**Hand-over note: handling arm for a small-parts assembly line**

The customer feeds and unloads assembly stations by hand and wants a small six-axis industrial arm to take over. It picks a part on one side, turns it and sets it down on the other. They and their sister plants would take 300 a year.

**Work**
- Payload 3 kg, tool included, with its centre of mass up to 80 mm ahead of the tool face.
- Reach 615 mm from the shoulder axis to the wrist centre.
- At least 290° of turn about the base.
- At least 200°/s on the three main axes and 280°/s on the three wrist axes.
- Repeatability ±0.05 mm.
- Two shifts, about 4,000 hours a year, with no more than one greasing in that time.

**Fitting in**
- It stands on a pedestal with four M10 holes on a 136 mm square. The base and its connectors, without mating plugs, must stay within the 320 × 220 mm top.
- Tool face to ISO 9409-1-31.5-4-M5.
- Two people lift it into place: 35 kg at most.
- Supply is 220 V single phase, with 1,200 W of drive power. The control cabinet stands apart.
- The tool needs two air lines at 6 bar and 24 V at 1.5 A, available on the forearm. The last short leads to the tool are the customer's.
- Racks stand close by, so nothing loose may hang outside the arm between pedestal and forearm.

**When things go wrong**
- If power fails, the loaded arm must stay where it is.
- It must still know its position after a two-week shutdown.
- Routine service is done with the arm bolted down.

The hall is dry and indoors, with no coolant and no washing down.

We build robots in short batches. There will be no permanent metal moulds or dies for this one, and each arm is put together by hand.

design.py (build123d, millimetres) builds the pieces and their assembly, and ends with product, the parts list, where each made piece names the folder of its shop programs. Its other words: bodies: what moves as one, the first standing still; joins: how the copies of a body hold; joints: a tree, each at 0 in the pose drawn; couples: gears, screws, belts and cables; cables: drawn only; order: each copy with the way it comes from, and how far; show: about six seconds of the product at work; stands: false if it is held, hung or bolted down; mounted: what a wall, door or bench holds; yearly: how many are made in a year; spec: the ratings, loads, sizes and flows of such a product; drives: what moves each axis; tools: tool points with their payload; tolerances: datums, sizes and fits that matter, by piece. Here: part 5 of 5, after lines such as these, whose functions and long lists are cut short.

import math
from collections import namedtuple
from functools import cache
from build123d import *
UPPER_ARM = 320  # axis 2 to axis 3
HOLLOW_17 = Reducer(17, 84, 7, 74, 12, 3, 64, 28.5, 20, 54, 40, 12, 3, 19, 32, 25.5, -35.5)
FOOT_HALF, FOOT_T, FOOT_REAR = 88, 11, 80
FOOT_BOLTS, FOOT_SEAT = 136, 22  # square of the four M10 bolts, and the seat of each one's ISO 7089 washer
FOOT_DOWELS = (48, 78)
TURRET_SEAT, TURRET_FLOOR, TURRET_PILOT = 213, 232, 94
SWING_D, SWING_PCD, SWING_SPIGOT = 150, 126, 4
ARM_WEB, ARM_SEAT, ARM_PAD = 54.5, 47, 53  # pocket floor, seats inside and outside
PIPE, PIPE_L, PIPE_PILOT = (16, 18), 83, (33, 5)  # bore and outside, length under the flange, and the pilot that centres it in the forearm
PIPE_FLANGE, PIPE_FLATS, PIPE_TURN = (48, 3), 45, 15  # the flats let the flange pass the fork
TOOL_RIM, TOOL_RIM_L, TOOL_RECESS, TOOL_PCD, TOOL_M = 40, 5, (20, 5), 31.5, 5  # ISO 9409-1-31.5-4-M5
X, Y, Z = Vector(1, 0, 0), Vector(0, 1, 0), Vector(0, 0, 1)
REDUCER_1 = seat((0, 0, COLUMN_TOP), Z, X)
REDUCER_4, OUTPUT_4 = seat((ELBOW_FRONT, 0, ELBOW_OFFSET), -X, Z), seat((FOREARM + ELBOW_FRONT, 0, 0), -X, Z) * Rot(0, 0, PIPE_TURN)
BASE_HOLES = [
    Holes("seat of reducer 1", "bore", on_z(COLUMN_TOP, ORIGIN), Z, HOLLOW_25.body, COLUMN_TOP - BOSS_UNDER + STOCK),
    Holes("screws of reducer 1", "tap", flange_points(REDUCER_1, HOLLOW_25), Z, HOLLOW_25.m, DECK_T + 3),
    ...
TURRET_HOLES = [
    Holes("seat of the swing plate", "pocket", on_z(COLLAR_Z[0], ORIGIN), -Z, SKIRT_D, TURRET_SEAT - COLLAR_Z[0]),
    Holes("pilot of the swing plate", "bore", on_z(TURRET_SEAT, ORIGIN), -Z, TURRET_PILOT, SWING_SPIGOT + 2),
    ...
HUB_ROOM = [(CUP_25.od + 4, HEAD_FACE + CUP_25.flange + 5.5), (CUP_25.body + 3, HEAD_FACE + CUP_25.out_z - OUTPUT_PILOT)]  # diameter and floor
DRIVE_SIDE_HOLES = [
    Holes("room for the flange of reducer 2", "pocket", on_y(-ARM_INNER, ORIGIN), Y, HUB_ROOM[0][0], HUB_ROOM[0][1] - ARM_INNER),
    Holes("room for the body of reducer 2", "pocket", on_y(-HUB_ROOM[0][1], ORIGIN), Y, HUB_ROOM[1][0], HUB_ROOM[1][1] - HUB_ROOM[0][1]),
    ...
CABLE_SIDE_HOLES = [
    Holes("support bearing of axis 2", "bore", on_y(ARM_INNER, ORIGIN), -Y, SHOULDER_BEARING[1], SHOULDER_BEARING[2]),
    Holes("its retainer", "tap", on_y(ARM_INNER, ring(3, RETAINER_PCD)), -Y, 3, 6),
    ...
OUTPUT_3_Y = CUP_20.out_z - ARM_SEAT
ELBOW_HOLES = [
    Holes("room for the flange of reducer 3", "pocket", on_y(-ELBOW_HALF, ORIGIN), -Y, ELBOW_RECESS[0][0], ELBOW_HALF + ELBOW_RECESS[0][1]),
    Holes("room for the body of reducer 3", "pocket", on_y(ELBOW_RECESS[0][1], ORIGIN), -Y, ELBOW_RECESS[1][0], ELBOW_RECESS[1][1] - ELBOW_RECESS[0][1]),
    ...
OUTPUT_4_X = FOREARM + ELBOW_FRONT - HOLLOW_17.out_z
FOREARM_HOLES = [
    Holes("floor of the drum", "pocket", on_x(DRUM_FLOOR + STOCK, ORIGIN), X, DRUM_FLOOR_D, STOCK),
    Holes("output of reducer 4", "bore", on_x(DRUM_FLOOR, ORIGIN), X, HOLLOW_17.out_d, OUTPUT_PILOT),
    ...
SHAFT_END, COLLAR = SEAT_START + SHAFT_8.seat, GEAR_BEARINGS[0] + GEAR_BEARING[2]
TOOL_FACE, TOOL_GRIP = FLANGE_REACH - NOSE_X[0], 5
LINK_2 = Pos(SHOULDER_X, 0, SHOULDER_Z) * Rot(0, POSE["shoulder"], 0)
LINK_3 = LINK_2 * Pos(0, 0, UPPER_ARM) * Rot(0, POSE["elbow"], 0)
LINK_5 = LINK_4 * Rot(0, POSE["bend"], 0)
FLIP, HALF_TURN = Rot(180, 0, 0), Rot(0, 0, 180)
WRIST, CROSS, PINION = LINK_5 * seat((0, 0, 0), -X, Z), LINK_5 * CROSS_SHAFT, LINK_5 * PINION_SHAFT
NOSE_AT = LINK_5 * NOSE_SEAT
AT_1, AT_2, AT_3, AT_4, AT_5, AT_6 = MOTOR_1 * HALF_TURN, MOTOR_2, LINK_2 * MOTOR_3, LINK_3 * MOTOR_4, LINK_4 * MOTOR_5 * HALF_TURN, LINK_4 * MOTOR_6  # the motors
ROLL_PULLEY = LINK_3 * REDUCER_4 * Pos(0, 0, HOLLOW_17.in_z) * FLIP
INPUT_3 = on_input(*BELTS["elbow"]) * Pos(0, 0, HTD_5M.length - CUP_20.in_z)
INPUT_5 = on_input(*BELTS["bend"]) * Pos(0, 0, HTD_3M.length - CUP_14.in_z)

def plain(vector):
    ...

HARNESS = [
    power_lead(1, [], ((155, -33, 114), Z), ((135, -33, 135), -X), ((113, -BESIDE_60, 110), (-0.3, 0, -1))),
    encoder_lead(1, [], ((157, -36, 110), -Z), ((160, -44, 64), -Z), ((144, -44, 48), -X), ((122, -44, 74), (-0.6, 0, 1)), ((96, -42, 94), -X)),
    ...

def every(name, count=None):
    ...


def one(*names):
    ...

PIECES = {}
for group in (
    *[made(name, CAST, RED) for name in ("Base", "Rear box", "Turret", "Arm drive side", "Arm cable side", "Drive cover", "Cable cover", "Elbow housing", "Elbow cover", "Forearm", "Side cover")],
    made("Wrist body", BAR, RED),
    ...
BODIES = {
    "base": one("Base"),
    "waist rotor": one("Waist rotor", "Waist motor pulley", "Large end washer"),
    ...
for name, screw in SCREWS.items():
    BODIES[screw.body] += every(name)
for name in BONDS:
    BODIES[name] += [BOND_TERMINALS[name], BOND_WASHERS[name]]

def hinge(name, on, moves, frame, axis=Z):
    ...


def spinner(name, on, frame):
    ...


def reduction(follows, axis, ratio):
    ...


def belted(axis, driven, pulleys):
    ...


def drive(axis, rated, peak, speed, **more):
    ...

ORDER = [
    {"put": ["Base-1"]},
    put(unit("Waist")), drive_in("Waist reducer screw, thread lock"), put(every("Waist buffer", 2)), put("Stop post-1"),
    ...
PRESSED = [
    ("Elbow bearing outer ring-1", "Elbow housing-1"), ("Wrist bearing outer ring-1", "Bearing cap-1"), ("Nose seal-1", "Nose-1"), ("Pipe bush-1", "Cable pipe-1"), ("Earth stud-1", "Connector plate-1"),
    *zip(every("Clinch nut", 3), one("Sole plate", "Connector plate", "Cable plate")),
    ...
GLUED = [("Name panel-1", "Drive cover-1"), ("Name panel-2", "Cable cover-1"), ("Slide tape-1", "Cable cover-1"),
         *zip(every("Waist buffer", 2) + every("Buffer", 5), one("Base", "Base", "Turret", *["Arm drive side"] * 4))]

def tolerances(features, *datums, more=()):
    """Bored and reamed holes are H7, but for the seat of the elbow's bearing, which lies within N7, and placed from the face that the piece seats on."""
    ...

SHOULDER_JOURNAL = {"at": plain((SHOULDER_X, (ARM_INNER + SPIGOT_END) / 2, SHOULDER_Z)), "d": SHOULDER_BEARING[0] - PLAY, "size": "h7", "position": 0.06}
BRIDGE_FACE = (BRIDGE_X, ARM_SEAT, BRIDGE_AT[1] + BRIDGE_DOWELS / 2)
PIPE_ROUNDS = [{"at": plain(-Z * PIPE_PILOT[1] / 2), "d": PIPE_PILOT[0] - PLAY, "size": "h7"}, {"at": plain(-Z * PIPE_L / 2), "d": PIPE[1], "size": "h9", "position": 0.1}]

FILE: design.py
TOLERANCES = {
    "Base": tolerances(BASE_HOLES, (-FOOT_HALF + 3, 0, 0), (*FOOT_DOWELS, 3)),
    "Turret": tolerances(TURRET_HOLES, (0, SWING_PCD / 2, TURRET_SEAT), (0, 0, TURRET_SEAT + 3), more=[SHOULDER_JOURNAL]),
    "Arm drive side": tolerances(DRIVE_SIDE_HOLES, BRIDGE_FACE, -Y * (HUB_ROOM[1][1] + 1), (0, -ARM_WEB, UPPER_ARM)),
    "Arm cable side": tolerances(CABLE_SIDE_HOLES, BRIDGE_FACE, Y * ARM_PAD, (0, ARM_SEAT + 3, UPPER_ARM)),
    "Elbow housing": tolerances(ELBOW_HOLES, Y * OUTPUT_3_Y, Y * (OUTPUT_3_Y - 1)),
    "Forearm": tolerances(FOREARM_HOLES, (OUTPUT_4_X, 0, HOLLOW_17.out_pcd / 2 + 4), X * (OUTPUT_4_X + 1)),
    "Cable pipe": tolerances([], X * (PIPE_FLANGE[0] / 2 - 1), (PIPE_PILOT[0] / 2, 0, -PIPE_PILOT[1] / 2), more=PIPE_ROUNDS),
    "together": [["Arm drive side", "Arm cable side"]],
}

# Supply: the cabinet (220 V, 1.5 kVA, 10 A breaker) holds six servo drives, a fused 24 V 4 A brake supply and the two-channel stop circuit, which cuts the drives and drops the brakes.
# Power socket, 10 A a pole: drives 1 to 6 (2.8, 2.8, 1.6, 0.9, 0.6, 0.6 A; three times that at peak), each on six poles and by one orange lead with U, V, W, earth and its brake's 24 V 0.3 A pair.
# No lead has a jacket: each is a loose, greased set of fine-stranded ETFE cores, 1.3 across at most, in a spiral screen and an open braid, so that each core bends by itself, at 15 diameters or more.
# The cores are 4 x 0.5 + 2 x 0.25 mm2 to motors 1 to 3, and 4 x 0.25 + 2 x 0.14 mm2 to motors 4 to 6.
# Signal socket, 2 A a pole: 5 V 0.9 A and six serial pairs from the drives to the encoder board, and on by one green lead to each encoder; the grey lead is the tool's 24 V 2 A and I/O.
# Battery: 3.6 V, under 1 mA, through the board's diodes to all six encoders.
# Blue tubes: tool air, 6 bar. They lie on the case of motor 2, and so are soft PA12, 4 x 2.5, rated for 7 bar at 100 C and for bends of R12.
# Earth: a yellow 1.5 mm2 lead runs from the 37th pole to the stud of the connector plate, and on across each joint to a screw in base, turret, upper arm, elbow and forearm: 0.03 ohm in all.
# Each ring terminal is crimped on two of its ends; in the forearm, where there is only one, that end is folded double.
product = {
    "name": "Six-axis industrial robot arm, 3 kg payload",
    "yearly": 300,
    "pieces": PIECES,
    "bodies": BODIES,
    "joins": [*[[*pair, "press"] for pair in PRESSED], *[[*pair, "glue"] for pair in GLUED], ["Stop post-1", "Base-1", "rests"],
              ["Shoulder bush-1", "Turret-1", "snap"], ["Elbow bush-1", "Elbow pivot-1", "snap"], ["Encoder battery-1", "Battery tie-1", "tie"],
              *[["Shoulder brake-1", strap, "tie"] for strap in every("Motor strap", 2)]],
    "joints": [
        hinge("waist", "base", "turret", REDUCER_1), hinge("shoulder", "turret", "upper arm", LINK_2, Y), hinge("elbow", "upper arm", "elbow housing", LINK_3, Y),
        hinge("roll", "elbow housing", "forearm", LINK_3 * REDUCER_4, -Z), hinge("bend", "forearm", "wrist", LINK_5, Y), hinge("twist", "wrist", "flange", NOSE_AT),
        spinner("waist input", "base", REDUCER_1), spinner("waist rotor", "base", AT_1), hinge("shoulder rotor", "turret", "shoulder rotor", AT_2, -Z),
        spinner("elbow input", "upper arm", INPUT_3), spinner("elbow rotor", "upper arm", AT_3 * FLIP),
        spinner("roll input", "elbow housing", ROLL_PULLEY), spinner("roll rotor", "elbow housing", AT_4 * FLIP),
        spinner("bend input", "forearm", INPUT_5), spinner("bend rotor", "forearm", AT_5 * FLIP),
        spinner("pinion shaft", "wrist", PINION * Pos(0, 0, COLLAR)), spinner("cross shaft", "wrist", CROSS * Pos(0, 0, COLLAR)), spinner("twist rotor", "forearm", AT_6),
    ],
    "couples": [
        reduction("waist input", "Waist", -100), belted("Waist", "waist input", one("Waist motor pulley", "Waist pulley")),
        reduction("shoulder rotor", "Shoulder", -100),
        reduction("elbow input", "Elbow", -100), belted("Elbow", "elbow input", every("Elbow pulley", 2)),
        reduction("roll input", "Roll", -100), belted("Roll", "roll input", one("Roll motor pulley", "Roll pulley")),
        reduction("bend input", "Bend", -80), belted("Bend", "bend input", every("Wrist pulley", 2)),
        reduction("pinion shaft", "Twist", -80), {"follows": "cross shaft", "drive": "pinion shaft", "ratio": -1, "between": every("Mitre gear", 2)},
        belted("Twist", "cross shaft", every("Wrist pulley", 4)[2:]),  # motor 6 also makes one turn for each of axis 5, to hold the flange still
    ],
    # No torque is above the reducer's, or the motor's at 70% efficiency. At full speed the motors make 3800 to 5600 rpm, of 6000 at most.
    # Stretched out with its payload, the shoulder holds 70 to 73 N m of its rated 87; speeding up draws on its peak.
    "drives": [drive("Waist", 40, 82, 230), drive("Shoulder", 87, 157, 230), drive("Elbow", 40, 82, 250), drive("Roll", 22, 43, 320), drive("Bend", 7.8, 23, 320),
               drive("Twist", 5.4, 18, 420, **{"with": "bend"})],
    "tools": [{"on": "Tool flange-1", "at": plain((NOSE_AT * Pos(0, 0, TOOL_FACE)).position), "payload_kg": 3}],
    "cables": [{"d": d, "finish": finish, "through": [[body, plain(at), plain(heading)] for body, at, heading in route]} for d, finish, route in HARNESS],
    "order": ORDER,
    "tolerances": TOLERANCES,
    "show": [
        {"move": {"waist": -50, "shoulder": -50, "elbow": 5, "bend": -25}, "seconds": 1.4},
        {"move": {"shoulder": -15, "elbow": 10, "bend": -60}, "seconds": 0.8},
        {"move": {"waist": 120, "roll": 60, "twist": 180}, "seconds": 1.6},
        {"move": {"shoulder": -55, "elbow": 15, "roll": 7, "bend": -40, "twist": 360}, "seconds": 1},
        {"move": {"waist": 0, "shoulder": 0, "elbow": 0, "roll": 0, "bend": 0, "twist": 0}, "seconds": 1.5},
    ],
    "stands": False,
    "mounted": ["Base-1"],
    "spec": {"grams": 27000, "volts": 220, "watts": 1200,
             "mates": [["Tool flange-1", f"PCD {TOOL_PCD}"], ["Base-1", f"holes {FOOT_BOLTS}"]]},
}
